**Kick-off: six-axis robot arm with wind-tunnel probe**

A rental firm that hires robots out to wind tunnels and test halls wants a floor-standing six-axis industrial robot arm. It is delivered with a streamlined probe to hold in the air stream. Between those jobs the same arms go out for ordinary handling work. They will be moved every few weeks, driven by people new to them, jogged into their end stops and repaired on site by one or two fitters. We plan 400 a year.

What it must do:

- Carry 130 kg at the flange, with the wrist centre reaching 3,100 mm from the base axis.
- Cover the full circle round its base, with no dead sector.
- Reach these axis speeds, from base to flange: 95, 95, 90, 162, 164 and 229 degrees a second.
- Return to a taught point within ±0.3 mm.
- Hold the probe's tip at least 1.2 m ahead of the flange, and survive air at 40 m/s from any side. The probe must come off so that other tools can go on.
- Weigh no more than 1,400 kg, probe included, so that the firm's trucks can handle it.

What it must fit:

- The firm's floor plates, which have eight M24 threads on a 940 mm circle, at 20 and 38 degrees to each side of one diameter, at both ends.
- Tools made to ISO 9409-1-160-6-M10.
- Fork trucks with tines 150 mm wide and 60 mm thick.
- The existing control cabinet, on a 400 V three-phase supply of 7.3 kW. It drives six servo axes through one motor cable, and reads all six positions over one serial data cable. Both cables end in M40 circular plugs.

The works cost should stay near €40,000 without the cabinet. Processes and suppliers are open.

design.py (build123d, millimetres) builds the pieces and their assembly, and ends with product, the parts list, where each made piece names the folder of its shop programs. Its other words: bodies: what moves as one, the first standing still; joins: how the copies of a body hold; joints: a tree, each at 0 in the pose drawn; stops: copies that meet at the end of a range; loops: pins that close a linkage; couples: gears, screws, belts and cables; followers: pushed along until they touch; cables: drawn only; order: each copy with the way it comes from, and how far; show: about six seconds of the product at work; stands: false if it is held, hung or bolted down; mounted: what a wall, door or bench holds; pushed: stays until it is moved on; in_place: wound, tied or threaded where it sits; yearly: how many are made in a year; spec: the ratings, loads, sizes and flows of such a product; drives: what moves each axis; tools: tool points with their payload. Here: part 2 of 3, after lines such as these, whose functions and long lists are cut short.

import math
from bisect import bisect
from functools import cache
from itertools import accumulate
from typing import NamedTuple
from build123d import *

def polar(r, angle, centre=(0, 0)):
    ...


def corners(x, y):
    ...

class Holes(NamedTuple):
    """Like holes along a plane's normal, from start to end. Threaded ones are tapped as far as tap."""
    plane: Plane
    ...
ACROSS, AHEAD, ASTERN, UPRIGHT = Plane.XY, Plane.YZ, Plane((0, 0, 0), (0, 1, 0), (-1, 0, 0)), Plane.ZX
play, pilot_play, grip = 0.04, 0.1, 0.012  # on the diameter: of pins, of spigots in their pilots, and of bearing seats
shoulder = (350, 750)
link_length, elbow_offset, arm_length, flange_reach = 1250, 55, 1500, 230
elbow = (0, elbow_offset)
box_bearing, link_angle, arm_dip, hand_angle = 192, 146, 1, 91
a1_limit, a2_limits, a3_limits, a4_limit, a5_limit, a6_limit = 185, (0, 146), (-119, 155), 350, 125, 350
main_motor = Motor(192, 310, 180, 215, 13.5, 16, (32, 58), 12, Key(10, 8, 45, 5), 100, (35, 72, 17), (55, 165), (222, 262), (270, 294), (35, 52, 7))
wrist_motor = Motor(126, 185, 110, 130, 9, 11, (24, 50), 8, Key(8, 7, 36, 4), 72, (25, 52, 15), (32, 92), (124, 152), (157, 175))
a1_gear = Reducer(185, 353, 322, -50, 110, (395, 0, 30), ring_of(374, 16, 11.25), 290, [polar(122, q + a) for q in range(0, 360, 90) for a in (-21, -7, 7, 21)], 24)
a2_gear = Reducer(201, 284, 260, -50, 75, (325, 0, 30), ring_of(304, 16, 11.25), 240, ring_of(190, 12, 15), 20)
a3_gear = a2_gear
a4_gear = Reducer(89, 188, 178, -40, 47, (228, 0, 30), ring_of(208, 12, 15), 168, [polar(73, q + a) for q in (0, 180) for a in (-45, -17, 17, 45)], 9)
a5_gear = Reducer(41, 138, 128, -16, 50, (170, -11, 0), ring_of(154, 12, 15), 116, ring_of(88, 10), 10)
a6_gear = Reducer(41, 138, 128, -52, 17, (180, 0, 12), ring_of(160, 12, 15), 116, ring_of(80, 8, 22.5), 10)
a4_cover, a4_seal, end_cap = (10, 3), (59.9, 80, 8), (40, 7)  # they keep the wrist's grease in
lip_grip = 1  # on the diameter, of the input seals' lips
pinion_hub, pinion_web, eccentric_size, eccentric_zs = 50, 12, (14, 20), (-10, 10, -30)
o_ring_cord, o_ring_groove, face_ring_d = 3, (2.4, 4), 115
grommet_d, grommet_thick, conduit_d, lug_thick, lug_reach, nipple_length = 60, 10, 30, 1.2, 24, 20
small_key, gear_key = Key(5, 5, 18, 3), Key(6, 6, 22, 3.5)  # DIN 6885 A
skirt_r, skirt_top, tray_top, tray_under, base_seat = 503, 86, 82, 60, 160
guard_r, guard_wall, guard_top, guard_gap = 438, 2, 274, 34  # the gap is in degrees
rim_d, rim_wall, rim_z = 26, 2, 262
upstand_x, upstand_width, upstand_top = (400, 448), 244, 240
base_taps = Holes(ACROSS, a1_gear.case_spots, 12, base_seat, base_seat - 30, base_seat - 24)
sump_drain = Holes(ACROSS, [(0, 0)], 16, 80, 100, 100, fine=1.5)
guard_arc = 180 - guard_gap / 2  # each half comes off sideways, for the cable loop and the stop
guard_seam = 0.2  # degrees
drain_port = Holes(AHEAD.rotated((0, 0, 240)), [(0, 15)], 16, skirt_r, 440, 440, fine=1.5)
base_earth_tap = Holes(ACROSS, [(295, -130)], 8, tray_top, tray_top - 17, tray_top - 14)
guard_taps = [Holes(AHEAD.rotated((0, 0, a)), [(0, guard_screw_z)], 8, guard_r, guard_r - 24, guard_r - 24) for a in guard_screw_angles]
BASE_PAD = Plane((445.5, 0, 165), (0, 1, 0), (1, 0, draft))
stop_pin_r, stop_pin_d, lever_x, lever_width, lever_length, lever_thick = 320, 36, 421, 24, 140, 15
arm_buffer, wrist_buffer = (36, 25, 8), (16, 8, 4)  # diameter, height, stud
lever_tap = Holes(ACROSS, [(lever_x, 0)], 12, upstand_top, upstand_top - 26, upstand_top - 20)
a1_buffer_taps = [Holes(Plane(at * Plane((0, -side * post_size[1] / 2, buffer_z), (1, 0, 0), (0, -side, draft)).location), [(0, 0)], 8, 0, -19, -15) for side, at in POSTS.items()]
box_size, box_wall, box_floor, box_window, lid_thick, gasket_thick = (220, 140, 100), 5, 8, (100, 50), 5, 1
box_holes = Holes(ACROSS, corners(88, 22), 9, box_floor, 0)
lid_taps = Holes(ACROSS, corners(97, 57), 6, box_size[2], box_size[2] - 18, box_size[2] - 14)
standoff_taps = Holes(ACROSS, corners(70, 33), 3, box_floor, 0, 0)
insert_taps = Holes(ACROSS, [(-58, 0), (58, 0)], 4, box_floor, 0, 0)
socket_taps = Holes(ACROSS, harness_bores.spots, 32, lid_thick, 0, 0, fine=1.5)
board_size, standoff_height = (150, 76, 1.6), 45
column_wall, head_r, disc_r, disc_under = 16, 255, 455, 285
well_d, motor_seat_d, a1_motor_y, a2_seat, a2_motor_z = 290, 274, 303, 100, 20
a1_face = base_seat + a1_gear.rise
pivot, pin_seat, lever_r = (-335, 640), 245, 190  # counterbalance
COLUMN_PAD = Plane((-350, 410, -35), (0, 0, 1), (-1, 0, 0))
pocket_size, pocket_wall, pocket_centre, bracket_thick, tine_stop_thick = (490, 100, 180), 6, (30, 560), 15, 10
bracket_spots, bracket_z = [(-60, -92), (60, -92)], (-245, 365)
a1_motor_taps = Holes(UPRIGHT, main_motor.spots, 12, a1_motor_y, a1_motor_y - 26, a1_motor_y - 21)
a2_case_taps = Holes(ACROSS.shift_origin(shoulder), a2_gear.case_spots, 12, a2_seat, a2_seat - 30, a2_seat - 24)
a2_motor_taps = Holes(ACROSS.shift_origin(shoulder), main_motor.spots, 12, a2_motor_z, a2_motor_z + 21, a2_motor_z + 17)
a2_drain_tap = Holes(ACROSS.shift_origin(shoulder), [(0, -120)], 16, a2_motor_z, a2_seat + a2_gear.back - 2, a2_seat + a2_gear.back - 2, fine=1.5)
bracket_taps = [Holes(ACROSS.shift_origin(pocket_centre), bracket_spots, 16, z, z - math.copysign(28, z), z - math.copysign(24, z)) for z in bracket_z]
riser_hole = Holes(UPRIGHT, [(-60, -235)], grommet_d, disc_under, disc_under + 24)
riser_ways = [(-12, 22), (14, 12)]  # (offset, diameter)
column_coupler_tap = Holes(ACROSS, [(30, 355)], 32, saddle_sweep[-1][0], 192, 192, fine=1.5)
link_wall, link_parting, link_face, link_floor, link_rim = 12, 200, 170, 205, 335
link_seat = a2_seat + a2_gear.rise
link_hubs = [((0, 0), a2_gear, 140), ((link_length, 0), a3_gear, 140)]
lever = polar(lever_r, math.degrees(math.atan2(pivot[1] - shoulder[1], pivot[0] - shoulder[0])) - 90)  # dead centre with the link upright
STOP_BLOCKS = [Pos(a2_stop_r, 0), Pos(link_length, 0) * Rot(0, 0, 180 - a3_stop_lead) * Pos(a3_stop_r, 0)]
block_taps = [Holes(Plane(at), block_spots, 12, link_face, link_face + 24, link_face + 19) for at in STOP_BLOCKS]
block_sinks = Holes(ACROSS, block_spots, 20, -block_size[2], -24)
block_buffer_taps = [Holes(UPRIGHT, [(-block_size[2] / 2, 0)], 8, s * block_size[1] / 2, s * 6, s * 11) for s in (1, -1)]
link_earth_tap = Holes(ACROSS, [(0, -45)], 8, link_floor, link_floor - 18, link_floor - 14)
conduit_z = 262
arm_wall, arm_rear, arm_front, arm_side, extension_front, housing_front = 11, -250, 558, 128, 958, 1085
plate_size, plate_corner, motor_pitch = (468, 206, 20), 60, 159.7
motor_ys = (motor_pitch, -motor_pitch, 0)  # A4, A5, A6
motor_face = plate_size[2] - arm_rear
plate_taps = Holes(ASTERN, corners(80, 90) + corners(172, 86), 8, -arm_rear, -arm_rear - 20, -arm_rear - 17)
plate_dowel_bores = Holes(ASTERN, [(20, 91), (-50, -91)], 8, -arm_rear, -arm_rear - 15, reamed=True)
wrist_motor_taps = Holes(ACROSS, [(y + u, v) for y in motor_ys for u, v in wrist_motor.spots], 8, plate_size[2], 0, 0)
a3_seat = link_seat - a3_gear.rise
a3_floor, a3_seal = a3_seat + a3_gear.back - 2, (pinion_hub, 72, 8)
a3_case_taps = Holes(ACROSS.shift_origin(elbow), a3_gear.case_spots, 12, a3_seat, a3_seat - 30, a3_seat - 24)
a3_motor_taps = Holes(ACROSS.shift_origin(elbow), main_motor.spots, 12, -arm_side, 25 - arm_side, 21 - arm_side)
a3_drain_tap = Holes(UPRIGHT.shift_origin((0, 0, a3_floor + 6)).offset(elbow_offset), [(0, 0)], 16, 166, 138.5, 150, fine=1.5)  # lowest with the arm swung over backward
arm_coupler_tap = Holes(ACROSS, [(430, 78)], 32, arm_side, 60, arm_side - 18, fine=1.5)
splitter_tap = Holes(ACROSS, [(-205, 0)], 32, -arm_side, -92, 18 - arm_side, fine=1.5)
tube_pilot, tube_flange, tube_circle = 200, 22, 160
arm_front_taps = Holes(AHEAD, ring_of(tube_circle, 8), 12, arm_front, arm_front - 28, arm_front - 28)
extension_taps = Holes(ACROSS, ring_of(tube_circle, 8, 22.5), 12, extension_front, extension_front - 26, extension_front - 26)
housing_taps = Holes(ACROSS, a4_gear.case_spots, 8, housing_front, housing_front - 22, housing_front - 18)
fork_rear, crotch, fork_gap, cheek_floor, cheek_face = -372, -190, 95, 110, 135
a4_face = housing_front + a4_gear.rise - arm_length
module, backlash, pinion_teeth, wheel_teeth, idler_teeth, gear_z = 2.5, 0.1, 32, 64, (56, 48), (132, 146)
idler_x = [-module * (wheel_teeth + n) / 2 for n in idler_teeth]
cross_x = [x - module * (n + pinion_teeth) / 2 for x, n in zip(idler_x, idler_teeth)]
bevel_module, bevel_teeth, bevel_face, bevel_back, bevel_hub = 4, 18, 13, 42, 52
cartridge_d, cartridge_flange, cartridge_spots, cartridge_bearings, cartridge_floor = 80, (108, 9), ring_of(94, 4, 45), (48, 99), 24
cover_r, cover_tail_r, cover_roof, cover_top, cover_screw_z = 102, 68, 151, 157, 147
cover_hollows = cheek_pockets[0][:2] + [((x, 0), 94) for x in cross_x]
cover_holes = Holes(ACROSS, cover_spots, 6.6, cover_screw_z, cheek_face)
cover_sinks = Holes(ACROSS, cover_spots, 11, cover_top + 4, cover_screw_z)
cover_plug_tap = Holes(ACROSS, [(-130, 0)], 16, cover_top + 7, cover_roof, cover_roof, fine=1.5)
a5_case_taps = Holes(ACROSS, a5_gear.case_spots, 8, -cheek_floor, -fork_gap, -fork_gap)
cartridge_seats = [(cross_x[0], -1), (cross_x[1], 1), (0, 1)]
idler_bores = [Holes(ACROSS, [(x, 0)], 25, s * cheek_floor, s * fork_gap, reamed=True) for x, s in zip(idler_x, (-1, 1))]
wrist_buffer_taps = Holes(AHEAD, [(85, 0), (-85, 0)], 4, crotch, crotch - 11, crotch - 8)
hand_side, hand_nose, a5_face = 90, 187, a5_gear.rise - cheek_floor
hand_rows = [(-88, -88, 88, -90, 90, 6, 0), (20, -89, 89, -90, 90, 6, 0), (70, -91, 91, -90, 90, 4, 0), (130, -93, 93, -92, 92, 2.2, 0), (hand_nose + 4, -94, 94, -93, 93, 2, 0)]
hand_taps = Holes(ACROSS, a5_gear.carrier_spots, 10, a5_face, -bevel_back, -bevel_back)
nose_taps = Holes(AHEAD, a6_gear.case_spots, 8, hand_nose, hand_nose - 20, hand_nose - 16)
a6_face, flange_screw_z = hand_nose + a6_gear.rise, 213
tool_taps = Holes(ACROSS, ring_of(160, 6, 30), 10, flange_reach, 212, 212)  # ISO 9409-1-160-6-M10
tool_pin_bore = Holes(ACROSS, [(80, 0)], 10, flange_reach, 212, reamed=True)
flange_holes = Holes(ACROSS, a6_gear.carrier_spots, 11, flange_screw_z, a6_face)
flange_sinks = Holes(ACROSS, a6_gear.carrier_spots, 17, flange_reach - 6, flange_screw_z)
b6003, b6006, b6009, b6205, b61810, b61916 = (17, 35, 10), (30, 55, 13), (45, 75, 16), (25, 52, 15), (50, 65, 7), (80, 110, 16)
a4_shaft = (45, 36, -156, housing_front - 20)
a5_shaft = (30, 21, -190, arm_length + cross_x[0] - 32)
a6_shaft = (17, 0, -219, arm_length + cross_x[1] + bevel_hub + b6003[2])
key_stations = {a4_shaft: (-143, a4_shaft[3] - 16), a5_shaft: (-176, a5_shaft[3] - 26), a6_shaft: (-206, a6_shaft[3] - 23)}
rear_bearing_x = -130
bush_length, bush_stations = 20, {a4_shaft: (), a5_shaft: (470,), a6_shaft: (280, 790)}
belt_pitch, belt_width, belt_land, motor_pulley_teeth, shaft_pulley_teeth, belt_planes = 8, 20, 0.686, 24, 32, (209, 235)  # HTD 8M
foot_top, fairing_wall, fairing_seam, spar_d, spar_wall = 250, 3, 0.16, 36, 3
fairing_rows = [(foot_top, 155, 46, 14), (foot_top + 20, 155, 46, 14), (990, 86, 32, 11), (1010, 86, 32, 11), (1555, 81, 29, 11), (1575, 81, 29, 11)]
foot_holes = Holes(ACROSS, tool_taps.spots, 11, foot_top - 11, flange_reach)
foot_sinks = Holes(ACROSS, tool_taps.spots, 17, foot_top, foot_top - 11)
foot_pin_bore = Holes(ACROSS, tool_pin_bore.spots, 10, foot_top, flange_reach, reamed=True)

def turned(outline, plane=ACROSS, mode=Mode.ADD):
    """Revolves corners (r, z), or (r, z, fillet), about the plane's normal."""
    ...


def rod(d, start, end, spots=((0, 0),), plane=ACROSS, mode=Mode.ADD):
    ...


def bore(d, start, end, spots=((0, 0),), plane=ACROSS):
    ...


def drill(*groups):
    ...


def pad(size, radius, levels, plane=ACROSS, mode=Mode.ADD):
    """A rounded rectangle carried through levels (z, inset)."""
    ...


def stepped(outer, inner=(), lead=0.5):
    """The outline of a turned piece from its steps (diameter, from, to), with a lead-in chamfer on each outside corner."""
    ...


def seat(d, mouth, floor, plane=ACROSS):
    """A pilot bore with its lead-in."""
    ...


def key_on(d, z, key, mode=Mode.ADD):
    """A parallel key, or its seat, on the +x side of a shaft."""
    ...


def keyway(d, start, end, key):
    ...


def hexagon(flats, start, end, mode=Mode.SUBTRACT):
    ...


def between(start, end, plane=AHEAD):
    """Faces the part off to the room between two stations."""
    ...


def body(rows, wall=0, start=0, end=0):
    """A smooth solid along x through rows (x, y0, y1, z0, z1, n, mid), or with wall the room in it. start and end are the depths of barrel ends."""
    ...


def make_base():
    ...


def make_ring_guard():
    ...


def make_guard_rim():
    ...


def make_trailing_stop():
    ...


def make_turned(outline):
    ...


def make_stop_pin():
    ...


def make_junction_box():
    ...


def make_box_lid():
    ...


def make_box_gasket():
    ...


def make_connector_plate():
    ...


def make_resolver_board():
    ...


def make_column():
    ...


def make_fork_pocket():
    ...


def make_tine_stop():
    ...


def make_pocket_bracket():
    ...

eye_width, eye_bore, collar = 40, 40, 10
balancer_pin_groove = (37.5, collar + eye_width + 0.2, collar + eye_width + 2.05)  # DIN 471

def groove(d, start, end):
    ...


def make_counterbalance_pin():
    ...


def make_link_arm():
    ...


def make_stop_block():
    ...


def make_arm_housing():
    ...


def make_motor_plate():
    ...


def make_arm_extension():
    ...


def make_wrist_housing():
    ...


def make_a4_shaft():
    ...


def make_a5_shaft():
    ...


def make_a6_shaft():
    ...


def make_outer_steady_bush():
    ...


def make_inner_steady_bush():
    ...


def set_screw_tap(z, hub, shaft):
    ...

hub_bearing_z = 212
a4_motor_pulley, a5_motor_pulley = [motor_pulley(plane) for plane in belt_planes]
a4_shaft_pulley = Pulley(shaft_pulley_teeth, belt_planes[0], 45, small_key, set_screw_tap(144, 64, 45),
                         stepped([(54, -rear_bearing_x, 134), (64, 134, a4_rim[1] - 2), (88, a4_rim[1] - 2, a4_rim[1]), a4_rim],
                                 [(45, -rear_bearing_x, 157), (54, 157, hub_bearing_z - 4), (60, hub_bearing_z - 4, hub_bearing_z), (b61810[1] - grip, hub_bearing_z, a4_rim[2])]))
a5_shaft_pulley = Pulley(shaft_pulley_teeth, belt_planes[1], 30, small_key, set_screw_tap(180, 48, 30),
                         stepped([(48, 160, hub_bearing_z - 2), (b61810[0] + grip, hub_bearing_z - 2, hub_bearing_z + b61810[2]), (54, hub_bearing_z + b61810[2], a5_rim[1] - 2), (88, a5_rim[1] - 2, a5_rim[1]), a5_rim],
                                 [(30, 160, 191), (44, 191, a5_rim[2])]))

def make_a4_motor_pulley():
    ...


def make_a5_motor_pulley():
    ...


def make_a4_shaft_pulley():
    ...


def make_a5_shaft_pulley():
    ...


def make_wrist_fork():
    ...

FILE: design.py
def cover_casting():
    with BuildPart() as cover:
        with BuildSketch(Plane.XY.offset(cheek_face)) as tail:
            Polygon((0, 96), (-170, 89), (cross_x[0] - cover_tail_r, 57), (cross_x[0] - cover_tail_r, -57), (-170, -89), (0, -96), align=None)
            fillet(tail.vertices().group_by(Axis.X)[0], 40)
            fillet([v for v in tail.vertices() if abs(v.X + 170) < 1], 300)
        extrude(amount=cover_top - cheek_face, taper=2)
        fillet(cover.edges().group_by(Axis.Z)[-1], 5)
        top = cover_top + 4
        turned([(0, cheek_face), (cover_r, cheek_face), (cover_r - 1, top, 5), (72, top), (68, top - 2), (54, top - 2), (50, top + 3, 2), (0, top + 3)])
        turned([(0, cover_roof), (19, cover_roof), (16, cover_plug_tap.start), (0, cover_plug_tap.start)], ACROSS.shift_origin(cover_plug_tap.spots[0]))
        for at, d in cover_hollows:
            turned([(0, cheek_face - 4), (d / 2 + 0.6, cheek_face - 4), (d / 2 - 0.4, cover_roof), (0, cover_roof)], ACROSS.shift_origin(at), Mode.SUBTRACT)
    return cover.part


def make_side_cover():
    with BuildPart() as cover:
        add(cover_casting())
        drill(cover_holes, cover_sinks, cover_plug_tap)
    return cover.part


@cache
def hand_skin():
    with BuildPart() as skin:
        add(body(hand_rows, start=-hand_rows[0][0]))
    return skin.part


@cache
def hand_room():
    with BuildPart() as room:
        turned([(0, -bevel_back), (72, -bevel_back, 12), (72, 60, 12), (0, 60)])
        turned([(0, 0), (41, 0), (41, 80), (64, 95, 8), (66, hand_nose + 20), (0, hand_nose + 20)], AHEAD)
    return room.part


hand_flat = hand_side - 2
hand_bearing_z = 64
hand_groove = (114, hand_bearing_z + b61916[2] + 0.1, hand_bearing_z + b61916[2] + 4.25)  # DIN 472


def make_tilting_body():
    with BuildPart() as hand:
        add(hand_skin())
        between(-100, hand_nose)
        add(hand_room(), mode=Mode.SUBTRACT)
        bore(a5_gear.body + 4, -100, a5_face - 4)
        seat(a5_gear.carrier, a5_face - 4, a5_face)
        bore(b61916[1] + 14, 100, hand_flat)
        bore(b61916[1] - grip, hand_flat, hand_bearing_z)
        bore(*hand_groove)
        bore(b61916[1] - 8, hand_flat, 50)
        seat(a6_gear.body, hand_nose, hand_nose + a6_gear.back - 2, AHEAD)
        drill(hand_taps, nose_taps)
    return hand.part


tool_flange_outline = stepped([(136, a6_face - 3.5, tool_taps.end), (200, tool_taps.end, flange_reach)],
                              [(a6_gear.carrier, a6_face - 3.5, a6_face), (end_cap[0], a6_face, flange_sinks.start), (100, flange_sinks.start, flange_reach)], 0.8)


def make_tool_flange():
    with BuildPart() as flange:
        turned(tool_flange_outline)
        drill(tool_taps, tool_pin_bore, flange_holes, flange_sinks)
    return flange.part


cartridge_top = cheek_floor + cartridge_flange[1]
gear_foot = cartridge_bearings[1] + b6205[2]
cartridge_outline = stepped([(cartridge_d - 0.02, 44, cheek_floor), (cartridge_flange[0], cheek_floor, cartridge_top)], [(46, 44, cartridge_bearings[0]), (b6205[1] - grip, cartridge_bearings[0], cartridge_top)], 0.8)
cartridge_groove = (55, gear_foot + 0.1, gear_foot + 2.25)  # DIN 472
spacer_outline = stepped([(32, cartridge_bearings[0] + b6205[2], cartridge_bearings[1])], [(25.2, cartridge_bearings[0] + b6205[2], cartridge_bearings[1])], 0.3)
gear_bore, shaft_end = 20, gear_z[1] + 3.5
gear_groove = (19, gear_z[1] + 0.1, gear_z[1] + 1.4)  # DIN 471
b6204 = (gear_bore, 47, 14)
idler_pin_steps = [(idler_bores[0].d + 0.06, fork_gap + 0.5, cheek_floor), (46, cheek_floor, 126), (26, 126, gear_z[0]), (gear_bore + grip, gear_z[0], shaft_end)]
idler_pin_outline = stepped(idler_pin_steps)
cartridge_holes = Holes(ACROSS, cartridge_spots, 6.6, cartridge_top, cheek_floor)


def make_bearing_cartridge():
    with BuildPart() as cartridge:
        turned(cartridge_outline)
        bore(*cartridge_groove)
        drill(cartridge_holes)
    return cartridge.part


def make_bearing_spacer():
    return make_turned(spacer_outline)


def make_idler_pin():
    with BuildPart() as pin:
        turned(idler_pin_outline)
        groove(*gear_groove)
    return pin.part


def flank_angle(r, teeth, m):
    """Half the angle of a 20 degree involute tooth gap at radius r."""
    pitch_r, pressure = m * teeth / 2, math.radians(20)
    roll = math.acos(min(pitch_r * math.cos(pressure) / r, 1))
    return math.degrees((math.pi * m / 2 + backlash) / 2 / pitch_r + math.tan(roll) - roll - math.tan(pressure) + pressure)


def spur_teeth(teeth):
    radii = [module * (teeth / 2 + h) for h in (-1.25, -0.9, 0.1, 1.1)]
    left, right = [[polar(r, side * flank_angle(r, teeth, module)) for r in radii] for side in (1, -1)]
    with BuildSketch() as gap:
        with BuildLine():
            Polyline(left[1], left[0], right[0], right[1])
            ThreePointArc(*right[1:])
            Line(right[3], left[3])
            ThreePointArc(*left[:0:-1])
        make_face()
    with BuildSketch(Plane.XY.offset(gear_z[0] - 5)) as gaps:
        with PolarLocations(0, teeth):
            add(gap.sketch)
    extrude(gaps.sketch, gear_z[1] - gear_z[0] + 6, mode=Mode.SUBTRACT)


def keyed_gear_outline(teeth):
    return stepped([(32, gear_foot, gear_z[0]), (module * (teeth + 2), *gear_z)], [(gear_bore, gear_foot, gear_z[1])], 0.4)


def idler_outline(teeth):
    return stepped([(62, gear_z[0] - 4, gear_z[0]), (module * (teeth + 2), *gear_z)], [(41, gear_z[0] - 4, gear_z[0]), (b6204[1] - grip, *gear_z)], 0.4)


def keyed_gear(teeth):
    with BuildPart() as gear:
        turned(keyed_gear_outline(teeth))
        spur_teeth(teeth)
        keyway(gear_bore, gear_foot, gear_z[1], gear_key)
    return gear.part


def idler_gear(teeth):
    with BuildPart() as gear:
        turned(idler_outline(teeth))
        spur_teeth(teeth)
    return gear.part


def make_spur_pinion():
    return keyed_gear(pinion_teeth)


def make_spur_wheel():
    return keyed_gear(wheel_teeth)


def make_a5_idler_gear():
    return idler_gear(idler_teeth[0])


def make_a6_idler_gear():
    return idler_gear(idler_teeth[1])


# Mitre gears, with the apex of their pitch cone at the origin
cone_length = bevel_module * bevel_teeth / math.sqrt(2)
toe_length = cone_length - bevel_face


def on_cone(length, height):
    """(r, z) of the point that lies length along the pitch cone and, at the heel's scale, height above it."""
    height *= length / cone_length
    return round((length + height) / math.sqrt(2), 3), round((length - height) / math.sqrt(2), 3)


def bevel_gap(length):
    """The outline of a tooth gap, square to the pitch cone at that distance from the apex."""
    teeth = bevel_teeth * math.sqrt(2)
    flank = [polar(r, flank_angle(r, teeth, bevel_module)) for r in (cone_length + bevel_module * h for h in (-0.75, 0.25, 1.4))]
    spots = [(u, -v) for u, v in flank[::-1]] + [(cone_length - 1.33 * bevel_module, 0)] + flank
    points = [Vector(on_cone(length, u - cone_length)[0], v * length / cone_length, on_cone(length, u - cone_length)[1]) for u, v in spots]
    return Wire([*(Edge.make_three_point_arc(*points[k:k + 3]) for k in (0, 2, 4)), Edge.make_line(points[-1], points[0])])


bevel_head = [on_cone(toe_length, bevel_module), on_cone(cone_length, bevel_module), (bevel_module * bevel_teeth - bevel_back, bevel_back)]


def bevel_teeth_cut():
    gap = Solid.make_loft([bevel_gap(toe_length - 8), bevel_gap(cone_length + 1)], ruled=True)
    with PolarLocations(0, bevel_teeth):
        add(gap, mode=Mode.SUBTRACT)


bevel_shaft_steps = [(32, bevel_back, cartridge_bearings[0]), (b6205[0] + grip, cartridge_bearings[0], gear_foot - 0.5), (gear_bore - 0.01, gear_foot - 0.5, shaft_end)]
bevel_shaft_outline = [(0, bevel_head[0][1]), *bevel_head, (bevel_shaft_steps[0][0] / 2, bevel_back), *stepped(bevel_shaft_steps)[2:-1]]


def bevel_wheel_outline(d, hub, collar_d, end):
    """A mitre wheel of bore d, whose hub ends in a collar against its bearing's inner ring."""
    nose = bevel_head[0][1]
    tail = [(hub / 2, end - (hub - collar_d) / 2), (collar_d / 2, end)]
    return [(d / 2, nose + 0.5), (d / 2 + 0.5, nose), *bevel_head, (hub / 2, bevel_back), *tail, (d / 2 + 0.5, end), (d / 2, end - 0.5)]


a5_bevel, a6_bevel = (a5_shaft[0], 44, 37, cross_x[0] - a4_face), (a6_shaft[0], 30, 26, bevel_hub)
a5_bevel_tap, a6_bevel_tap = set_screw_tap(80, 44, 30), set_screw_tap(46.5, 30, 17)
gear_key_z = 130


def make_bevel_shaft():
    with BuildPart() as shaft:
        turned(bevel_shaft_outline)
        bevel_teeth_cut()
        key_on(gear_bore, gear_key_z, gear_key, Mode.SUBTRACT)
        groove(*gear_groove)
    return shaft.part


def bevel_wheel(sizes, tap):
    with BuildPart() as wheel:
        turned(bevel_wheel_outline(*sizes))
        bevel_teeth_cut()
        keyway(sizes[0], 0, sizes[3], small_key)
        drill(tap)
    return wheel.part


def make_a5_bevel_gear():
    return bevel_wheel(a5_bevel, a5_bevel_tap)


def make_a6_bevel_gear():
    return bevel_wheel(a6_bevel, a6_bevel_tap)


# Probe

foot_outline = stepped([(100 - 2 * play, flange_reach - 5, flange_reach), (196, flange_reach, foot_top), (spar_d - 2 * spar_wall - 0.2, foot_top, foot_top + 45)], lead=0.8)


def make_probe_foot():
    with BuildPart() as foot:
        turned(foot_outline)
        drill(foot_holes, foot_sinks, foot_pin_bore)
    return foot.part


def aerofoil(row, inset, plane, whole=True):
    """A section of two nose arcs and two flank arcs, or the half of it above the chord."""
    _, a, b, r = row[0], *(size - inset for size in row[1:])
    flank = ((a - r) ** 2 + b * b - r * r) / (2 * (b - r))
    turn = math.degrees(math.atan2(flank - b, a - r))
    (x, y), (u, v) = polar(r, turn, (a - r, 0)), polar(r, turn / 2, (a - r, 0))
    with BuildSketch(plane) as foil:
        with BuildLine():
            ThreePointArc((a, 0), (u, v), (x, y))
            ThreePointArc((x, y), (0, b), (-x, y))
            ThreePointArc((-x, y), (-u, v), (-a, 0))
            mirror(about=Plane.XZ) if whole else Line((-a, 0), (a, 0))
        make_face()
    return foil.sketch


def fairing_form(inset, mode=Mode.ADD, rows=fairing_rows):
    loft([aerofoil(row, inset, AHEAD.offset(row[0]), whole=False) for row in rows], ruled=True, mode=mode)


def make_fairing_half():
    with BuildPart() as half:
        fairing_form(0)
        fairing_form(fairing_wall, Mode.SUBTRACT)
        for trim in (ACROSS.offset(fairing_seam / 2), AHEAD.offset(foot_top + fairing_seam)):
            split(bisect_by=trim)
    return half.part


rib_thick, glue_line, tip_height, tip_round = 20, 0.1, 10, 6


def fairing_rib(row):
    with BuildPart() as rib:
        extrude(aerofoil(row, fairing_wall + glue_line, ACROSS), rib_thick)
        bore(spar_d + 2 * glue_line, 0, rib_thick)
    return rib.part


def make_root_rib():
    return fairing_rib(fairing_rows[0])


def make_middle_rib():
    return fairing_rib(fairing_rows[2])


def make_probe_tip():
    with BuildPart() as tip:
        add(fairing_rib(fairing_rows[4]))
        extrude(aerofoil(fairing_rows[4], fairing_wall + glue_line, ACROSS.offset(rib_thick)), tip_height)
        fillet(tip.edges().group_by(Axis.Z)[-1], tip_round)
    return tip.part


spar_length = fairing_rows[-1][0] - foot_top - 1


def make_probe_spar():
    with BuildPart() as spar:
        rod(spar_d, 0, spar_length)
        bore(spar_d - 2 * spar_wall, 0, spar_length)
    return spar.part


# Bought units

def ring(inside, outside, start, end):
    return make_turned([(inside / 2, start), (outside / 2, start), (outside / 2, end), (inside / 2, end)])


def motor_bearing_zs(m):
    return -4 - m.bearing[2], 3 - m.brake[0]


def motor_housing(m):
    half, (_, race, width), (front, rear) = m.square / 2, m.bearing, motor_bearing_zs(m)
    room, cap = half - 10, 0.7 * half
    with BuildPart() as housing:
        pad((m.square, m.square), m.square / 8, [(-m.flange, 0), (0, 0)])
        for start, end, inset in [(m.flange, m.stack[0], 1), (m.stack[0], m.stack[1] + 10, 4), (m.stack[1] + 10, m.length - 16, 1), (m.length - 16, m.length - 4, 6)]:
            with BuildSketch(Plane.XY.offset(-end)) as outline:
                Rectangle(m.square - 2 * inset, m.square - 2 * inset)
                with Locations(*corners(half, half)):
                    Rectangle(*[2 * (half - m.spots[0][0] + 0.9 * m.hole)] * 2, mode=Mode.SUBTRACT)
                fillet(outline.vertices(), m.square / 32)
            extrude(amount=end - start)
        rod(m.square / 2, -m.length, 4 - m.length)
        bore(m.hole, -m.flange, 0, m.spots)
        turned(stepped([(m.pilot - pilot_play, 0, 4)]))
        for x, y, z in m.sockets:  # angled sockets for power and resolver
            rod(27, half - 3, x + 13, [(y, z - 16)], AHEAD)
            rod(23, z - 16, z + 10, [(x, y)])
        neck = m.bearing[0] / 2 + 0.5
        turned([(0, 4), (neck, 4), (neck, -4), (race / 2, -4), (race / 2, front), (room, front), (room, rear + width), (race / 2, rear + width), (race / 2, rear), (race / 2 - 3, rear),
                (race / 2 - 3, -m.brake[0]), (cap, -m.brake[0]), (cap, -m.resolver[0]), (26, -m.resolver[0]), (26, -m.resolver[1] - 2), (0, -m.resolver[1] - 2)], mode=Mode.SUBTRACT)
        if m.seal:
            bore(m.seal[1], 4 - m.seal[2], 4)
    return housing.part


def motor_stator(m):
    r, outside, (a, b) = m.rotor / 2 + 0.7, m.square / 2 - 10, m.stack
    head = m.square / 12
    return make_turned([(r, -b), (r + 3, -b), (r + 3, -b - head, 4), (outside - 4, -b - head, 4), (outside - 4, -b), (outside, -b),
                        (outside, -a), (outside - 4, -a), (outside - 4, head - a, 4), (r + 3, head - a, 4), (r + 3, -a), (r, -a)])


def motor_rotor(m):
    (journal, _, width), (front, rear), (a, b) = m.bearing, motor_bearing_zs(m), m.stack
    collar_z = 4 if m.seal else 0
    with BuildPart() as rotor:
        turned(stepped([(16, -m.resolver[1], -m.brake[1]), (journal - 0.02, -m.brake[1], rear + width), (journal + 7, rear + width, -b), (m.rotor, -b, -a), (journal + 7, -a, front),
                        (journal - 0.02, front, collar_z), (m.shaft[0] - 0.02, collar_z, m.shaft[1])]))
        key_on(m.shaft[0], m.shaft[1] / 2 + 3, m.key)
        drill(m.centre_tap)
    return rotor.part


def motor_unit(m):
    """Housing, stator, rotor, bearing, brake and resolver."""
    return (motor_housing(m), motor_stator(m), motor_rotor(m), ring(*m.bearing[:2], 0, m.bearing[2]),
            ring(m.bearing[0] + 0.4, 0.7 * m.square, -m.brake[1], -m.brake[0]), ring(16.4, 52, -m.resolver[1], -m.resolver[0]))


def round_plug(thread, length):
    return make_turned(stepped([(thread + 5, 0, 18), (thread + 2, 18, length - 12), (thread - 3, length - 12, length)], [(thread, 0, 10), (0, 10, length)], 1))


def reducer_races(g):
    """Where the two main bearings begin, and where the case ends."""
    top = max(g.rise - 7, g.flange[2])
    return g.back + 2, top - 8 - g.race, top


def o_ring_z(g):
    return 7 if g.flange[1] < 0 else -7


def reducer_case(g, hole):
    flange, start, end = g.flange
    top = reducer_races(g)[2]
    with BuildPart() as case:
        turned(stepped([(g.body - pilot_play, g.back, start), g.flange] + [(g.body - pilot_play, end, top)] * (top > end), [(g.bore, g.back, top)], 0.8))
        bore(hole, start, end, g.case_spots)
        groove(g.body - 2 * o_ring_groove[0], o_ring_z(g) - o_ring_groove[1] / 2, o_ring_z(g) + o_ring_groove[1] / 2)
    return case.part


def rear_cover(g):
    """Closes a hollow reducer's back, and carries the seal of its input."""
    rear, sheet, spigot = g.back - a4_cover[0], g.back - a4_cover[1], g.back + 1.8
    return make_turned(stepped([(a4_seal[1] + 10, rear, sheet), (g.body - 1, sheet, g.back), (g.bore, g.back, spigot)], [(a4_seal[1], rear, g.back), (g.bore - 6, g.back, spigot)], 0.3))


def carrier_taps(g, d):
    return Holes(ACROSS, g.carrier_spots, d, g.rise, g.rise - 2.9 * d, g.rise - 2.5 * d)


def reducer_carrier(g, centre, *holes):
    rear, front, _ = reducer_races(g)
    journal = g.bore - 2 * g.race - 0.02
    with BuildPart() as carrier:
        turned(stepped([(journal, g.back + 1, rear + g.race), (g.bore - 1, rear + g.race, front), (journal, front, front + g.race), (g.carrier - pilot_play, front + g.race, g.rise)], centre))
        drill(*holes)
        if g in (a2_gear, a3_gear, a4_gear):
            inside, outside, floor = (face_ring_d - o_ring_groove[1]) / 2, (face_ring_d + o_ring_groove[1]) / 2, g.rise - o_ring_groove[0]
            turned([(inside, floor), (outside, floor), (outside, g.rise), (inside, g.rise)], mode=Mode.SUBTRACT)
    return carrier.part


def make_face_o_ring():
    with BuildPart() as o_ring:
        with Locations((0, 0, o_ring_cord / 2 - o_ring_groove[0])):
            Torus(face_ring_d / 2, o_ring_cord / 2)
    return o_ring.part


def reducer_unit(g, hole, centre, *holes):
    """Case, carrier, main bearing, lip seal and O-ring."""
    top = reducer_races(g)[2]
    with BuildPart() as o_ring:
        with Locations((0, 0, o_ring_z(g))):
            Torus(g.body / 2 - o_ring_groove[0] + o_ring_cord / 2, o_ring_cord / 2)
    return reducer_case(g, hole), reducer_carrier(g, centre, *holes), ring(g.bore - 2 * g.race, g.bore, 0, g.race), lip_seal(g.carrier - pilot_play, g.bore, top, -7), o_ring.part


def lip_seal(d, outside, z, width):
    r, room = d / 2, (outside - d) / 2
    return make_turned([(r + a * room, z + b * width) for a, b in [(1, 0), (1, 1), (0.74, 1), (0.74, 0.28), (0.3, 0.28), (0.3, 0.95), (0.2, 0.95), (0, 0.72), (0.16, 0.28), (0.16, 0)]])


def input_pinion(length, hub_end=66):
    """The first gear of a main reducer, on the motor's shaft."""
    d, end = main_motor.shaft
    with BuildPart() as pinion:
        turned(stepped([(pinion_hub, 6, hub_end), (32, hub_end, length - 24), (44, length - 24, length)], [(d, 6, end), (13.5, end, end + pinion_web), (20, end + pinion_web, length)], 1))
        keyway(d, 6, end, main_motor.key)
    return pinion.part


def eccentric(d, start, z, end, slack=0):
    """The steps of a wrist reducer's input shaft with its cam at z, or with slack those of the room for it."""
    return [(d + slack, start, z - slack), (d + eccentric_size[0] + slack, z - slack, z + eccentric_size[1] + slack), (d + slack, z + eccentric_size[1] + slack, end)]


def a4_input():
    end = a4_shaft[3] - housing_front
    with BuildPart() as shaft:
        turned(stepped(eccentric(a4_seal[0], end - 32, eccentric_zs[0], 16), [(a4_shaft[0], end - 32, end), (38, end, 16)]))
        keyway(a4_shaft[0], end - 32, end, small_key)
    return shaft.part


def a5_input():
    with BuildPart() as shaft:
        turned(stepped([*eccentric(39.9, 66, cheek_floor - eccentric_zs[1] - eccentric_size[1], gear_foot), (gear_bore - 0.01, gear_foot, shaft_end)]))
        key_on(gear_bore, gear_key_z, gear_key)
        groove(*gear_groove)
    return shaft.part


def a6_input():
    with BuildPart() as shaft:
        turned(stepped([(a6_shaft[0], 27, bevel_hub), (28, bevel_hub, 134), *eccentric(39.9, 134, hand_nose + eccentric_zs[2], a6_face - 6)]))
        key_on(a6_shaft[0], 39, small_key)
    return shaft.part


coupling_tap = set_screw_tap(-key_stations[a6_shaft][0], 40, a6_shaft[0])


def make_coupling():
    start, middle, end = 193, motor_face - wrist_motor.shaft[1], motor_face - 6
    with BuildPart() as coupling:
        turned(stepped([(40, start, end)], [(a6_shaft[0], start, middle), (wrist_motor.shaft[0], middle, end)]))
        keyway(a6_shaft[0], start, middle, small_key)
        keyway(wrist_motor.shaft[0], middle, end, wrist_motor.key)
        drill(coupling_tap)
    return coupling.part


def make_belt():
    big, small = [n * belt_pitch / 2 / math.pi for n in (shaft_pulley_teeth, motor_pulley_teeth)]
    wrap = math.degrees(math.acos((big - small) / motor_pitch))

    def loop(h):
        a, b = polar(big + h, wrap), polar(small + h, wrap, (motor_pitch, 0))
        return Wire([Edge.make_three_point_arc((-big - h, 0), polar(big + h, 135), a), Edge.make_line(a, b), Edge.make_three_point_arc(b, (motor_pitch + small + h, 0), (b[0], -b[1])),
                     Edge.make_line((b[0], -b[1]), (a[0], -a[1])), Edge.make_three_point_arc((a[0], -a[1]), polar(big + h, 225), (-big - h, 0))])

    line = loop(0)
    count = round(line.length / belt_pitch)
    tooth = [(-2.8, 0), (-2.3, 1.6), (-1, 3), (1, 3), (2.3, 1.6), (2.8, 0)]
    along = [((k / count + u / line.length) % 1, depth + belt_land - 0.05) for k in range(count) for u, depth in tooth]
    inside = [line @ t + (line % t).cross(Vector(0, 0, 1)) * depth for t, depth in along]
    with BuildPart() as belt:
        extrude(Face(loop(1.55), [Wire.make_polygon(inside)]), belt_width / 2, both=True)
    return belt.part


rod_eye = Vector(shoulder) + Vector(lever).rotate(Axis.Z, link_angle)
rod_reach = rod_eye - Vector(pivot)
shortest = math.dist(shoulder, pivot) - lever_r
longest = (Vector(shoulder) + Vector(lever).rotate(Axis.Z, a2_limits[0]) - Vector(pivot)).length
spare_stroke, piston_length, barrel_foot, accumulator_y = 17, 35, 66, 100
accumulator_taps = Holes(AHEAD, [(accumulator_y, 0), (-accumulator_y, 0)], 30, -70, -94, -94, fine=1.5)


def make_cylinder():
    with BuildPart() as cylinder:
        turned(stepped([(80, 52, 345), (90, 345, 375)], lead=2), AHEAD)
        pad((150, 84), 10, [(-eye_width / 2, 0), (eye_width / 2, 0)])
        pad((270, 84), 20, [(-150, 6), (-144, 0), (-70, 0)], AHEAD)  # manifold
        bore(63, barrel_foot, barrel_foot + piston_length + longest - shortest + 2 * spare_stroke, plane=AHEAD)
        bore(32.06, 200, 375, plane=AHEAD)
        drill(accumulator_taps)
        bore(eye_bore + 10, -eye_width / 2, eye_width / 2)
    return cylinder.part


def make_piston_rod():
    foot = barrel_foot + spare_stroke - shortest
    with BuildPart() as piston:
        turned(stepped([(62.94, foot, foot + piston_length), (32, foot + piston_length, -70), (39, -70, -30)]), AHEAD)
        turned(stepped([(80, -eye_width / 2, eye_width / 2)], [(eye_bore + 10, -eye_width / 2, eye_width / 2)], 1))
    return piston.part


def make_accumulator():
    return make_turned([(0, -90), (15, -90), (15, -70), (19, -70), (19, -58), (49, -58, 28), (49, 235, 34), (13, 235), (13, 255), (0, 255)])


def make_harness_socket():
    return make_turned(stepped([(socket_taps.d, -20, 0), (46, 0, 8), (40, 8, 26)], lead=1))


def make_harness_insert():
    with BuildPart() as insert:
        pad((128, 56), 4, [(0, 0), (4, 0)])
        pad((94, 44), 8, [(-22, 0), (16, 0)])
        bore(4.5, 0, 4, insert_taps.spots)
    return insert.part


def harness_fitting(d, length):
    return make_turned(stepped([(32, -14, 0), (d, 0, length - 8), (d - 8, length - 8, length)], lead=1.5))


def make_hose_nipple():
    return make_turned(stepped([(16, -10, 0), (21, 0, 6), (10, 6, nipple_length)], [(7, -10, nipple_length)]))


def grommet(ways):
    with BuildPart() as disc:
        rod(grommet_d + 2, 0, grommet_thick)
        for offset, d in ways:
            bore(d, 0, grommet_thick, [(offset, 0)])
    return disc.part


def make_end_cap():
    d, height = end_cap
    return make_turned(stepped([(d, 0, height)], [(d - 5, 0, height - 2), (0, height - 2, height)]))


def make_earth_lug():
    with BuildPart() as eye:
        rod(16, 0, lug_thick)
        Box(lug_reach, 7, lug_thick, align=(Align.MIN, Align.CENTER, Align.MIN))
        rod(7, lug_reach - 10, lug_reach, [(0, 4)], AHEAD)
        bore(8.4, 0, lug_thick)
    return eye.part


# Standard parts

@cache
def cap_screw(d, length):
    head, key = {3: (5.5, 2.5), 4: (7, 3), 6: (10, 5), 8: (13, 6), 10: (16, 8), 12: (18, 10), 16: (24, 14)}[d]
    tip = min(0.6, 0.12 * d)
    with BuildPart() as screw:
        turned([(0, -length), (d / 2 - tip, -length), (d / 2, tip - length), (d / 2, 0), (head / 2, 0), (head / 2, 0.9 * d), (0.45 * head, d), (0, d)])
        hexagon(key, 0.45 * d, d)
    return screw.part


def waisted_screw(d, length, waist, threaded):  # DIN 7964
    with BuildPart() as screw:
        add(cap_screw(d, length))
        groove(waist, threaded - length, 0)
    return screw.part


def socket_piece(steps, key, depth):
    with BuildPart() as piece:
        turned(stepped(steps))
        hexagon(key, steps[-1][2] - depth, steps[-1][2])
    return piece.part


def make_standoff():
    with BuildPart() as standoff:
        hexagon(5.5, 0, standoff_height, Mode.ADD)
        rod(3, -6, 0)
        bore(3, standoff_height - 8, standoff_height)
    return standoff.part


def buffer(d, height, stud):
    return make_turned([(0, -1.5 * stud), (stud / 2, -1.5 * stud), (stud / 2, 0), (d / 2, 0), (d / 2, height, d / 8), (0, height)])


def parallel_key(key):
    with BuildPart() as piece:
        key_on(0, 0, key)
    return piece.part


def circlip(d, thick, width, lug, hole):
    """DIN 471 in a groove of diameter d; with negative width and lug, DIN 472."""
    r = d / 2
    with BuildPart() as clip:
        with BuildSketch():
            for shift, radius, mode in sorted([(0, r, Mode.SUBTRACT if width > 0 else Mode.ADD), (0.2 * width, r + 0.8 * width, Mode.ADD if width > 0 else Mode.SUBTRACT)], key=lambda c: -c[1]):
                with Locations((shift, 0)):
                    Circle(radius, mode=mode)
            eyes = [polar(r + lug / 2, 180 + side * 20) for side in (1, -1)]
            with Locations(*eyes):
                Circle(abs(lug) / 2 - 0.1)
                Circle(hole / 2, mode=Mode.SUBTRACT)
            Polygon((0, 0), polar(d, 172), polar(d, 188), align=None, mode=Mode.SUBTRACT)
        extrude(amount=thick)
    return clip.part


def ball_bearing(inside, outside, width):
    """Inner and outer ring."""
    track = inside + 0.32 * (outside - inside)
    return make_turned(stepped([(track, 0, width)], [(inside, 0, width)], 0.3)), make_turned(stepped([(outside, 0, width)], [(track + 0.1, 0, width)], 0.3))


# Where the links stand
BASE = Rot(0, 0, box_bearing)
COLUMN = Plane((0, 0, 0), (-1, 0, 0), (0, 1, 0)).location
LINK = COLUMN * Pos(*shoulder) * Rot(0, 0, link_angle)
ARM = LINK * Pos(link_length, 0) * Rot(0, 0, -link_angle - arm_dip) * Pos(0, -elbow_offset)
FORK = ARM * Pos(arm_length, 0)
HAND = FORK * Rot(0, 0, hand_angle)
FLIP = Rot(180, 0, 0)
TUBE, REAR, TOOL = ARM * AHEAD.location, ARM * ASTERN.location, HAND * AHEAD.location
CYLINDER = COLUMN * Pos(*pivot, pin_seat + collar + eye_width / 2) * Rot(0, 0, math.degrees(math.atan2(rod_reach.Y, rod_reach.X)))
ROD = CYLINDER * Pos(rod_reach.length, 0)
PINS = [COLUMN * Pos(*pivot, pin_seat), LINK * Pos(*lever, pin_seat)]
GEARS = [BASE * Pos(0, 0, base_seat), COLUMN * Pos(*shoulder, a2_seat), ARM * Pos(*elbow, a3_seat), TUBE * Pos(0, 0, housing_front), FORK * Pos(0, 0, -cheek_floor), TOOL * Pos(0, 0, hand_nose)]
CARRIERS = [Pos(0, 0, base_seat), LINK * Pos(0, 0, a2_seat), LINK * Pos(link_length, 0, a3_seat), GEARS[3], HAND * Pos(0, 0, -cheek_floor), GEARS[5]]
MAIN_MOTORS = [Pos(0, 0, a1_motor_y) * FLIP, COLUMN * Pos(*shoulder, a2_motor_z) * Rot(0, 0, 90), ARM * Pos(*elbow, -arm_side) * Rot(0, 0, 180)]
WRIST_MOTORS = [TUBE * Pos(y, 0, -motor_face) * Rot(0, 0, -90) for y in motor_ys]
KEYED = [REAR * Pos(y, 0) for y in motor_ys]
BOXES = [BASE * BASE_PAD.location, COLUMN * COLUMN_PAD.location]
lid_lift = 0.85 * gasket_thick  # the gasket as it is squeezed
LID = BOXES[0] * Pos(0, 0, box_size[2] + lid_lift)
BOARD = BOXES[1] * Pos(0, 0, box_floor + standoff_height)
BLOCKS = [LINK * at * Pos(0, 0, link_face) for at in STOP_BLOCKS]
SIDES = {-1: FLIP, 1: Location()}
CARTRIDGES = [FORK * Pos(x, 0) * SIDES[side] for x, side in cartridge_seats]
IDLERS = [FORK * Pos(x, 0) * SIDES[side] for x, side in zip(idler_x, (-1, 1))]
A5_BEVEL = FORK * Pos(cross_x[0], 0) * ASTERN.location
A6_BEVELS = [FORK * Pos(cross_x[1], 0) * AHEAD.location, TOOL * Rot(0, 0, hand_angle)]
plug_length, cable_plug_length, coupler_length, splitter_length = 52, 80, 36, 44


def up(z):
    return Pos(0, 0, z)


def over(link, holes, metal=0):
    """Places for screws that go into these holes through so much metal."""
    way = SIDES[1 if holes.start > holes.end else -1]
    return [link * holes.plane.location * Pos(x, y, holes.start) * way * up(metal) for x, y in holes.spots]


NIPPLES = [over(BASE, sump_drain)[0], BASE * drain_port.plane.location * Pos(*drain_port.spots[0], drain_port.end + 2) * FLIP]
DRAINS = [over(COLUMN, a2_drain_tap)[0], over(ARM, a3_drain_tap, -1)[0]]
EARTH_STUDS = [over(BASE, base_earth_tap)[0] * Rot(0, 0, 90), over(LINK, link_earth_tap)[0]]
RISER = COLUMN * UPRIGHT.location * Pos(*riser_hole.spots[0], disc_under + 4)

WINDOWS = [LINK * Pos(at[0], 0, conduit_z) * plane.location * up(r - 22) for (at, _, r), plane in zip(link_hubs, (AHEAD, ASTERN))]

if __name__ == "__main__":
    main_housing, main_stator, main_rotor, main_bearing, main_brake, main_resolver = motor_unit(main_motor)
    wrist_housing, wrist_stator, wrist_rotor, wrist_bearing, wrist_brake, wrist_resolver = motor_unit(wrist_motor)
    a1, a2, a3 = [reducer_unit(g, 13.5, [(pinion_hub + 2, g.back + 1, g.rise)], carrier_taps(g, 16)) for g in (a1_gear, a2_gear, a3_gear)]
    a4 = reducer_unit(a4_gear, 9, [*eccentric(a4_seal[0], a4_gear.back + 1, eccentric_zs[0], 17, 0.08), (48, 17, a4_gear.rise - b6006[2]), (b6006[1] - grip, a4_gear.rise - b6006[2], a4_gear.rise)], carrier_taps(a4_gear, 10))
    a5 = reducer_unit(a5_gear, 9, eccentric(39.9, a5_gear.back + 1, eccentric_zs[1], a5_gear.rise, 0.08), Holes(ACROSS, a5_gear.carrier_spots, 11, 0, a5_gear.rise), Holes(ACROSS, a5_gear.carrier_spots, 17, a5_gear.back, 5))
    a6 = reducer_unit(a6_gear, 9, eccentric(39.9, a6_gear.back + 1, eccentric_zs[2], a6_gear.rise, 0.08), carrier_taps(a6_gear, 10))
    inner, outer = [dict(zip(sizes, rings)) for sizes in [(b6003, b6006, b6009, b6204, b6205, b61810, b61916)] for rings in zip(*[ball_bearing(*b) for b in sizes])]
    box, pocket, bracket, pin, block, cover = make_junction_box(), make_fork_pocket(), make_pocket_bracket(), make_counterbalance_pin(), make_stop_block(), make_side_cover()
    cartridge, spacer, bevel_shaft, a6_bevel_gear = make_bearing_cartridge(), make_bearing_spacer(), make_bevel_shaft(), make_a6_bevel_gear()
    spur_pinion, spur_wheel, idler_pin, belt, fairing = make_spur_pinion(), make_spur_wheel(), make_idler_pin(), make_belt(), make_fairing_half()
    accumulator, eye_bearing, inner_bush = make_accumulator(), ring(eye_bore, eye_bore + 10, -eye_width / 2, eye_width / 2), make_inner_steady_bush()
    motor_plug, cable_plug, socket, coupler, standoff = round_plug(23, plug_length), round_plug(40, cable_plug_length), make_harness_socket(), harness_fitting(46, coupler_length), make_standoff()
    set_screw, oil_plug = socket_piece([(5, -6, 0)], 2.5, 2.6), socket_piece([(16, -12, 0), (21, 0, 3)], 8, 7.5)
    shaft_key, wheel_key = parallel_key(small_key), parallel_key(gear_key)
    gear_clip, pin_clip, bore_clip = circlip(gear_groove[0], 1.2, 2.6, 4, 2), circlip(balancer_pin_groove[0], 1.75, 4.4, 6, 2.5), circlip(cartridge_groove[0], 2, -4.7, -6.7, 2.5)
    lever_buffer, link_buffer, hand_buffer = buffer(*arm_buffer), buffer(*arm_buffer), buffer(*wrist_buffer)
    assembly = Compound(children=[
        BASE * make_base(),  # Base-1
        *[BASE * Rot(0, 0, turn) * guard for guard in [make_ring_guard()] for turn in (0, guard_arc)],  # Ring guard
        *[BASE * Rot(0, 0, turn + guard_seam / 2) * up(rim_z) * rim for rim in [make_guard_rim()] for turn in (0, 180)],  # Guard rim
        *[at * nipple for nipple in [make_hose_nipple()] for at in NIPPLES],  # Hose nipple
        *[at * earth_lug for earth_lug in [make_earth_lug()] for at in EARTH_STUDS],  # Earth lug
        *[at * up(lug_thick) * cap_screw(8, 12) for at in EARTH_STUDS],  # Earth screw
        RISER * grommet(riser_ways),  # Riser grommet-1
        *[at * sleeve for sleeve in [grommet([(0, conduit_d)])] for at in WINDOWS],  # Conduit grommet
        *[at * cap_screw(8, 20) for taps in guard_taps for at in over(BASE, taps, guard_wall)],  # Guard screw
        BASE * Pos(lever_x, 0, upstand_top + 0.1) * make_trailing_stop(),  # Trailing stop-1
        over(BASE, lever_tap)[0] * socket_piece([(12, -16, 0), (15.95, 0, lever_thick + 1), (24, lever_thick + 1, lever_thick + 12)], 8, 6),  # Shoulder screw-1
        *[over(BASE, taps)[0] * lever_buffer for taps in a1_buffer_taps],  # A1 buffer
        *[at * box for at in BOXES],  # Junction box
        *[at * cap_screw(8, 20) for place in BOXES for at in over(place, box_holes)],  # Box screw
        *[at * up(box_size[2]) * make_box_gasket() for at in BOXES],  # Box gasket
        LID * make_connector_plate(),  # Connector plate-1
        BOXES[1] * up(box_size[2] + lid_lift) * make_box_lid(),  # Box lid-1
        *[at * cap_screw(6, 16) for place in BOXES for at in over(place, lid_taps, lid_lift + lid_thick)],  # Lid screw
        *[at * socket for at in over(LID, socket_taps)],  # Harness socket
        *[at * cable_plug for at in over(LID, socket_taps, 16)],  # Cable plug
        BOXES[1] * up(box_floor) * make_harness_insert(),  # Harness connector-1
        *[at * cap_screw(4, 10) for at in over(BOXES[1], insert_taps, 4)],  # Connector screw
        *[at * standoff for at in over(BOXES[1], standoff_taps)],  # Standoff
        BOARD * make_resolver_board(),  # Resolver board-1
        *[at * cap_screw(3, 8) for at in over(BOXES[1], standoff_taps, standoff_height + board_size[2])],  # Board screw
        GEARS[0] * a1[0],  # A1 reducer case-1
        CARRIERS[0] * a1[1],  # A1 reducer carrier-1
        *[GEARS[0] * up(z) * a1[2] for z in reducer_races(a1_gear)[:2]],  # A1 main bearing
        GEARS[0] * a1[3],  # A1 lip seal-1
        GEARS[0] * a1[4],  # A1 O-ring-1
        GEARS[1] * a2[0],  # A2 reducer case-1
        CARRIERS[1] * a2[1],  # A2 reducer carrier-1
        *[GEARS[1] * up(z) * a2[2] for z in reducer_races(a2_gear)[:2]],  # A2 main bearing
        GEARS[1] * a2[3],  # A2 lip seal-1
        GEARS[1] * a2[4],  # A2 O-ring-1
        GEARS[2] * a3[0],  # A3 reducer case-1
        CARRIERS[2] * a3[1],  # A3 reducer carrier-1
        *[GEARS[2] * up(z) * a3[2] for z in reducer_races(a3_gear)[:2]],  # A3 main bearing
        GEARS[2] * a3[3],  # A3 lip seal-1
        GEARS[2] * a3[4],  # A3 O-ring-1
        GEARS[3] * a4[0],  # A4 reducer case-1
        CARRIERS[3] * a4[1],  # A4 reducer carrier-1
        *[GEARS[3] * up(z) * a4[2] for z in reducer_races(a4_gear)[:2]],  # A4 main bearing
        GEARS[3] * a4[3],  # A4 lip seal-1
        GEARS[3] * a4[4],  # A4 O-ring-1
        GEARS[3] * rear_cover(a4_gear),  # A4 rear cover-1
        GEARS[3] * lip_seal(a4_seal[0] - lip_grip, a4_seal[1], a4_gear.back - a4_cover[0], a4_seal[2]),  # A4 input seal-1
        GEARS[4] * a5[0],  # A5 reducer case-1
        CARRIERS[4] * a5[1],  # A5 reducer carrier-1
        *[GEARS[4] * up(z) * a5[2] for z in reducer_races(a5_gear)[:2]],  # A5 main bearing
        GEARS[4] * a5[3],  # A5 lip seal-1
        GEARS[4] * a5[4],  # A5 O-ring-1
        GEARS[5] * a6[0],  # A6 reducer case-1
        CARRIERS[5] * a6[1],  # A6 reducer carrier-1
        *[GEARS[5] * up(z) * a6[2] for z in reducer_races(a6_gear)[:2]],  # A6 main bearing
        GEARS[5] * a6[3],  # A6 lip seal-1
        GEARS[5] * a6[4],  # A6 O-ring-1
        *[at * up(g.rise) * o_ring for o_ring in [make_face_o_ring()] for at, g in zip(CARRIERS[1:], (a2_gear, a3_gear, a4_gear))],  # Face O-ring
        *[at * main_housing for at in MAIN_MOTORS],  # Main motor housing
        *[at * main_stator for at in MAIN_MOTORS],  # Main motor stator
        *[at * main_brake for at in MAIN_MOTORS],  # Main motor brake
        *[at * main_resolver for at in MAIN_MOTORS],  # Main motor resolver
        *[at * up(z) * main_bearing for at in MAIN_MOTORS for z in motor_bearing_zs(main_motor)],  # Main motor bearing
        *[at * seal for d, outside, width in [main_motor.seal] for seal in [lip_seal(d - lip_grip, outside, 4 - width, width)] for at in MAIN_MOTORS],  # Main motor seal
        *[at * wrist_housing for at in WRIST_MOTORS],  # Wrist motor housing
        *[at * wrist_stator for at in WRIST_MOTORS],  # Wrist motor stator
        *[at * wrist_brake for at in WRIST_MOTORS],  # Wrist motor brake
        *[at * wrist_resolver for at in WRIST_MOTORS],  # Wrist motor resolver
        *[at * up(z) * wrist_bearing for at in WRIST_MOTORS for z in motor_bearing_zs(wrist_motor)],  # Wrist motor bearing
        *[at * main_rotor for at in MAIN_MOTORS],  # Main motor rotor
        *[at * Rot(0, 0, 90) * wrist_rotor for at in WRIST_MOTORS],  # Wrist motor rotor
        *[at * Pos(spot) * motor_plug for motor, places in [(main_motor, MAIN_MOTORS), (wrist_motor, WRIST_MOTORS)] for at in places for spot in motor.sockets],  # Motor plug
        MAIN_MOTORS[0] * input_pinion(110),  # A1 input pinion-1
        MAIN_MOTORS[1] * input_pinion(110),  # A2 input pinion-1
        MAIN_MOTORS[2] * input_pinion(258, arm_side + a3_floor + 1),  # A3 input pinion-1
        *[over(at, main_motor.centre_tap, pinion_web)[0] * cap_screw(12, 30) for at in MAIN_MOTORS],  # Pinion screw
        GEARS[3] * a4_input(),  # A4 input shaft-1
        FORK * FLIP * a5_input(),  # A5 input shaft-1
        A6_BEVELS[1] * a6_input(),  # A6 input shaft-1
        *[at * cap_screw(12, 50) for at in over(BASE, base_taps, a1_gear.flange[2])],  # A1 case screw
        *[at * cap_screw(12, 50) for at in over(COLUMN, a2_case_taps, a2_gear.flange[2])],  # A2 case screw
        *[at * cap_screw(12, 50) for at in over(ARM, a3_case_taps, a3_gear.flange[2])],  # A3 case screw
        *[at * cap_screw(8, 45) for at in over(TUBE, housing_taps, a4_gear.flange[2])],  # A4 case screw
        *[at * cap_screw(8, 25) for at in over(FORK, a5_case_taps, -a5_gear.flange[1])],  # A5 case screw
        *[at * cap_screw(8, 25) for at in over(HAND, nose_taps, a6_gear.flange[2])],  # A6 case screw
        *[at * cap_screw(12, 30) for link, taps in [(COLUMN, a1_motor_taps), (COLUMN, a2_motor_taps), (ARM, a3_motor_taps)] for at in over(link, taps, main_motor.flange)],  # Main motor screw
        *[at * screw for screw in [waisted_screw(8, 25, 6, 10)] for at in over(REAR * up(-arm_rear), wrist_motor_taps, wrist_motor.flange)],  # Wrist motor screw
        COLUMN * make_column(),  # Column-1
        *[at * cap_screw(16, 60) for at in over(CARRIERS[0], carrier_taps(a1_gear, 16), a1_motor_y - a1_face)],  # Column screw
        Pos(-stop_pin_r, 0, disc_under) * make_stop_pin(),  # Stop pin-1
        *[COLUMN * Pos(*pocket_centre, z) * bracket for z in (bracket_z[0] - bracket_thick, bracket_z[1])],  # Pocket bracket
        *[COLUMN * Pos(*pocket_centre, z + math.copysign(bracket_thick + pocket_size[2] / 2, z)) * pocket for z in bracket_z],  # Fork pocket
        COLUMN * Pos(pocket_centre[0] + pocket_size[0] / 2, pocket_centre[1], bracket_z[1] + bracket_thick + pocket_size[2] / 2) * make_tine_stop(),  # Tine stop-1
        *[at * cap_screw(16, 35) for taps in bracket_taps for at in over(COLUMN, taps, bracket_thick)],  # Bracket screw with thread lock
        LINK * make_link_arm(),  # Link arm-1
        *[at * cap_screw(16, 60) for at in over(CARRIERS[1], carrier_taps(a2_gear, 16), link_floor - link_seat)],  # Shoulder flange screw
        *[at * cap_screw(16, 60) for at in over(CARRIERS[2], carrier_taps(a3_gear, 16), link_floor - link_seat)],  # Elbow flange screw
        *[at * block for at in BLOCKS],  # Stop block
        *[at * cap_screw(12, 40) for taps in block_taps for at in over(LINK, taps, -block_sinks.end)],  # Stop block screw
        *[at * link_buffer for place in BLOCKS for taps in block_buffer_taps for at in over(place, taps)],  # Arm buffer
        *[at * pin for at in PINS],  # Counterbalance pin
        *[at * up(balancer_pin_groove[1]) * pin_clip for at in PINS],  # Pin circlip
        CYLINDER * make_cylinder(),  # Counterbalance cylinder-1
        ROD * make_piston_rod(),  # Counterbalance rod-1
        *[CYLINDER * Pos(0, y) * AHEAD.location * accumulator for y in (accumulator_y, -accumulator_y)],  # Accumulator
        *[at * eye_bearing for at in (CYLINDER, ROD)],  # Eye bearing
        ARM * make_arm_housing(),  # Arm housing-1
        ARM * Pos(*elbow) * lip_seal(*a3_seal[:2], a3_floor - 9, a3_seal[2]),  # Pinion seal-1
        REAR * up(-arm_rear) * make_motor_plate(),  # Motor plate-1
        *[at * cap_screw(8, 35) for at in over(ARM, plate_taps, plate_size[2])],  # Motor plate screw
        *[at * dowel for dowel in [make_turned(stepped([(8, 0, 24)]))] for at in over(ARM, plate_dowel_bores, -12)],  # Plate dowel
        *[at * coupler for at in over(COLUMN, column_coupler_tap) + over(ARM, arm_coupler_tap)],  # Conduit connector
        over(ARM, splitter_tap)[0] * harness_fitting(66, splitter_length),  # Harness splitter-1
        TUBE * make_arm_extension(),  # Arm extension-1
        TUBE * make_wrist_housing(),  # Wrist housing-1
        *[at * cap_screw(12, 45) for at in over(ARM, arm_front_taps, tube_flange)],  # Extension screw
        *[at * cap_screw(12, 45) for at in over(TUBE, extension_taps, tube_flange)],  # Wrist housing screw
        TUBE * make_a4_shaft(),  # A4 shaft-1
        TUBE * make_a5_shaft(),  # A5 shaft-1
        TUBE * make_a6_shaft(),  # A6 shaft-1
        *[TUBE * Pos(shaft[0] / 2, 0, z) * shaft_key for shaft, stations in key_stations.items() for z in stations],  # Shaft key
        TUBE * up(bush_stations[a5_shaft][0]) * make_outer_steady_bush(),  # Outer steady bush-1
        *[TUBE * up(z) * inner_bush for z in bush_stations[a6_shaft]],  # Inner steady bush
        KEYED[0] * make_a4_motor_pulley(),  # A4 motor pulley-1
        KEYED[1] * make_a5_motor_pulley(),  # A5 motor pulley-1
        REAR * make_a4_shaft_pulley(),  # A4 shaft pulley-1
        REAR * make_a5_shaft_pulley(),  # A5 shaft pulley-1
        *[REAR * up(z) * Rot(0, 0, turn) * belt for z, turn in zip(belt_planes, (0, 180))],  # Toothed belt
        REAR * make_coupling(),  # Coupling-1
        *[over(at, tap, tap.end + 7 - tap.start)[0] * set_screw for at, tap in [(KEYED[0], a4_motor_pulley.set_screw), (KEYED[1], a5_motor_pulley.set_screw), (REAR, a4_shaft_pulley.set_screw),
          (REAR, a5_shaft_pulley.set_screw), (A5_BEVEL, a5_bevel_tap), (A6_BEVELS[0], a6_bevel_tap), (A6_BEVELS[1], a6_bevel_tap), (REAR, coupling_tap)]],  # Set screw
        TUBE * up(rear_bearing_x) * inner[b6009],  # Bearing 6009 inner ring-1
        TUBE * up(rear_bearing_x) * outer[b6009],  # Bearing 6009 outer ring-1
        REAR * up(hub_bearing_z) * inner[b61810],  # Bearing 61810 inner ring-1
        REAR * up(hub_bearing_z) * outer[b61810],  # Bearing 61810 outer ring-1
        GEARS[3] * up(a4_gear.rise - b6006[2]) * inner[b6006],  # Bearing 6006 inner ring-1
        GEARS[3] * up(a4_gear.rise - b6006[2]) * outer[b6006],  # Bearing 6006 outer ring-1
        A6_BEVELS[0] * up(bevel_hub) * inner[b6003],  # Bearing 6003 inner ring-1
        A6_BEVELS[0] * up(bevel_hub) * outer[b6003],  # Bearing 6003 outer ring-1
        FORK * up(hand_bearing_z) * inner[b61916],  # Bearing 61916 inner ring-1
        FORK * up(hand_bearing_z) * outer[b61916],  # Bearing 61916 outer ring-1
        HAND * up(hand_groove[1]) * circlip(hand_groove[0], 4, -9, -10.4, 3.5),  # Hand circlip-1
        *[at * up(z) * inner[b6205] for at in CARTRIDGES for z in cartridge_bearings],  # Bearing 6205 inner ring
        *[at * up(z) * outer[b6205] for at in CARTRIDGES for z in cartridge_bearings],  # Bearing 6205 outer ring
        *[at * up(gear_z[0]) * inner[b6204] for at in IDLERS],  # Bearing 6204 inner ring
        *[at * up(gear_z[0]) * outer[b6204] for at in IDLERS],  # Bearing 6204 outer ring
        FORK * make_wrist_fork(),  # Wrist fork-1
        *[at * cap_screw(10, 200) for at in over(CARRIERS[3], carrier_taps(a4_gear, 10), crotch - a4_face)],  # Fork screw
        *[at * hand_buffer for at in over(FORK, wrist_buffer_taps)],  # A5 buffer
        A5_BEVEL * make_a5_bevel_gear(),  # A5 bevel gear-1
        *[at * a6_bevel_gear for at in A6_BEVELS],  # A6 bevel gear
        *[at * cartridge for at in CARTRIDGES],  # Bearing cartridge
        *[at * spacer for at in CARTRIDGES],  # Bearing spacer
        *[at * bevel_shaft for at in CARTRIDGES],  # Bevel shaft
        *[at * up(cartridge_groove[1]) * bore_clip for at in CARTRIDGES],  # Bore circlip
        *[at * Pos(gear_bore / 2, 0, gear_key_z) * wheel_key for at in CARTRIDGES],  # Gear key
        *[at * cap_screw(6, 20) for place in CARTRIDGES for at in over(place, cartridge_holes)],  # Cartridge screw
        *[at * spur_pinion for at in CARTRIDGES[:2]],  # Spur pinion
        *[FORK * side * spur_wheel for side in SIDES.values()],  # Spur wheel
        IDLERS[0] * Rot(0, 0, 180 / idler_teeth[0]) * make_a5_idler_gear(),  # A5 idler gear-1
        IDLERS[1] * Rot(0, 0, 180 / idler_teeth[1]) * make_a6_idler_gear(),  # A6 idler gear-1
        *[at * idler_pin for at in IDLERS],  # Idler pin
        *[at * up(gear_groove[1]) * gear_clip for at in [*CARTRIDGES, *IDLERS, FORK * FLIP]],  # Gear circlip
        *[FORK * side * cover for side in SIDES.values()],  # Side cover
        *[at * cap_screw(6, 25) for side in SIDES.values() for at in over(FORK * side, cover_holes)],  # Cover screw
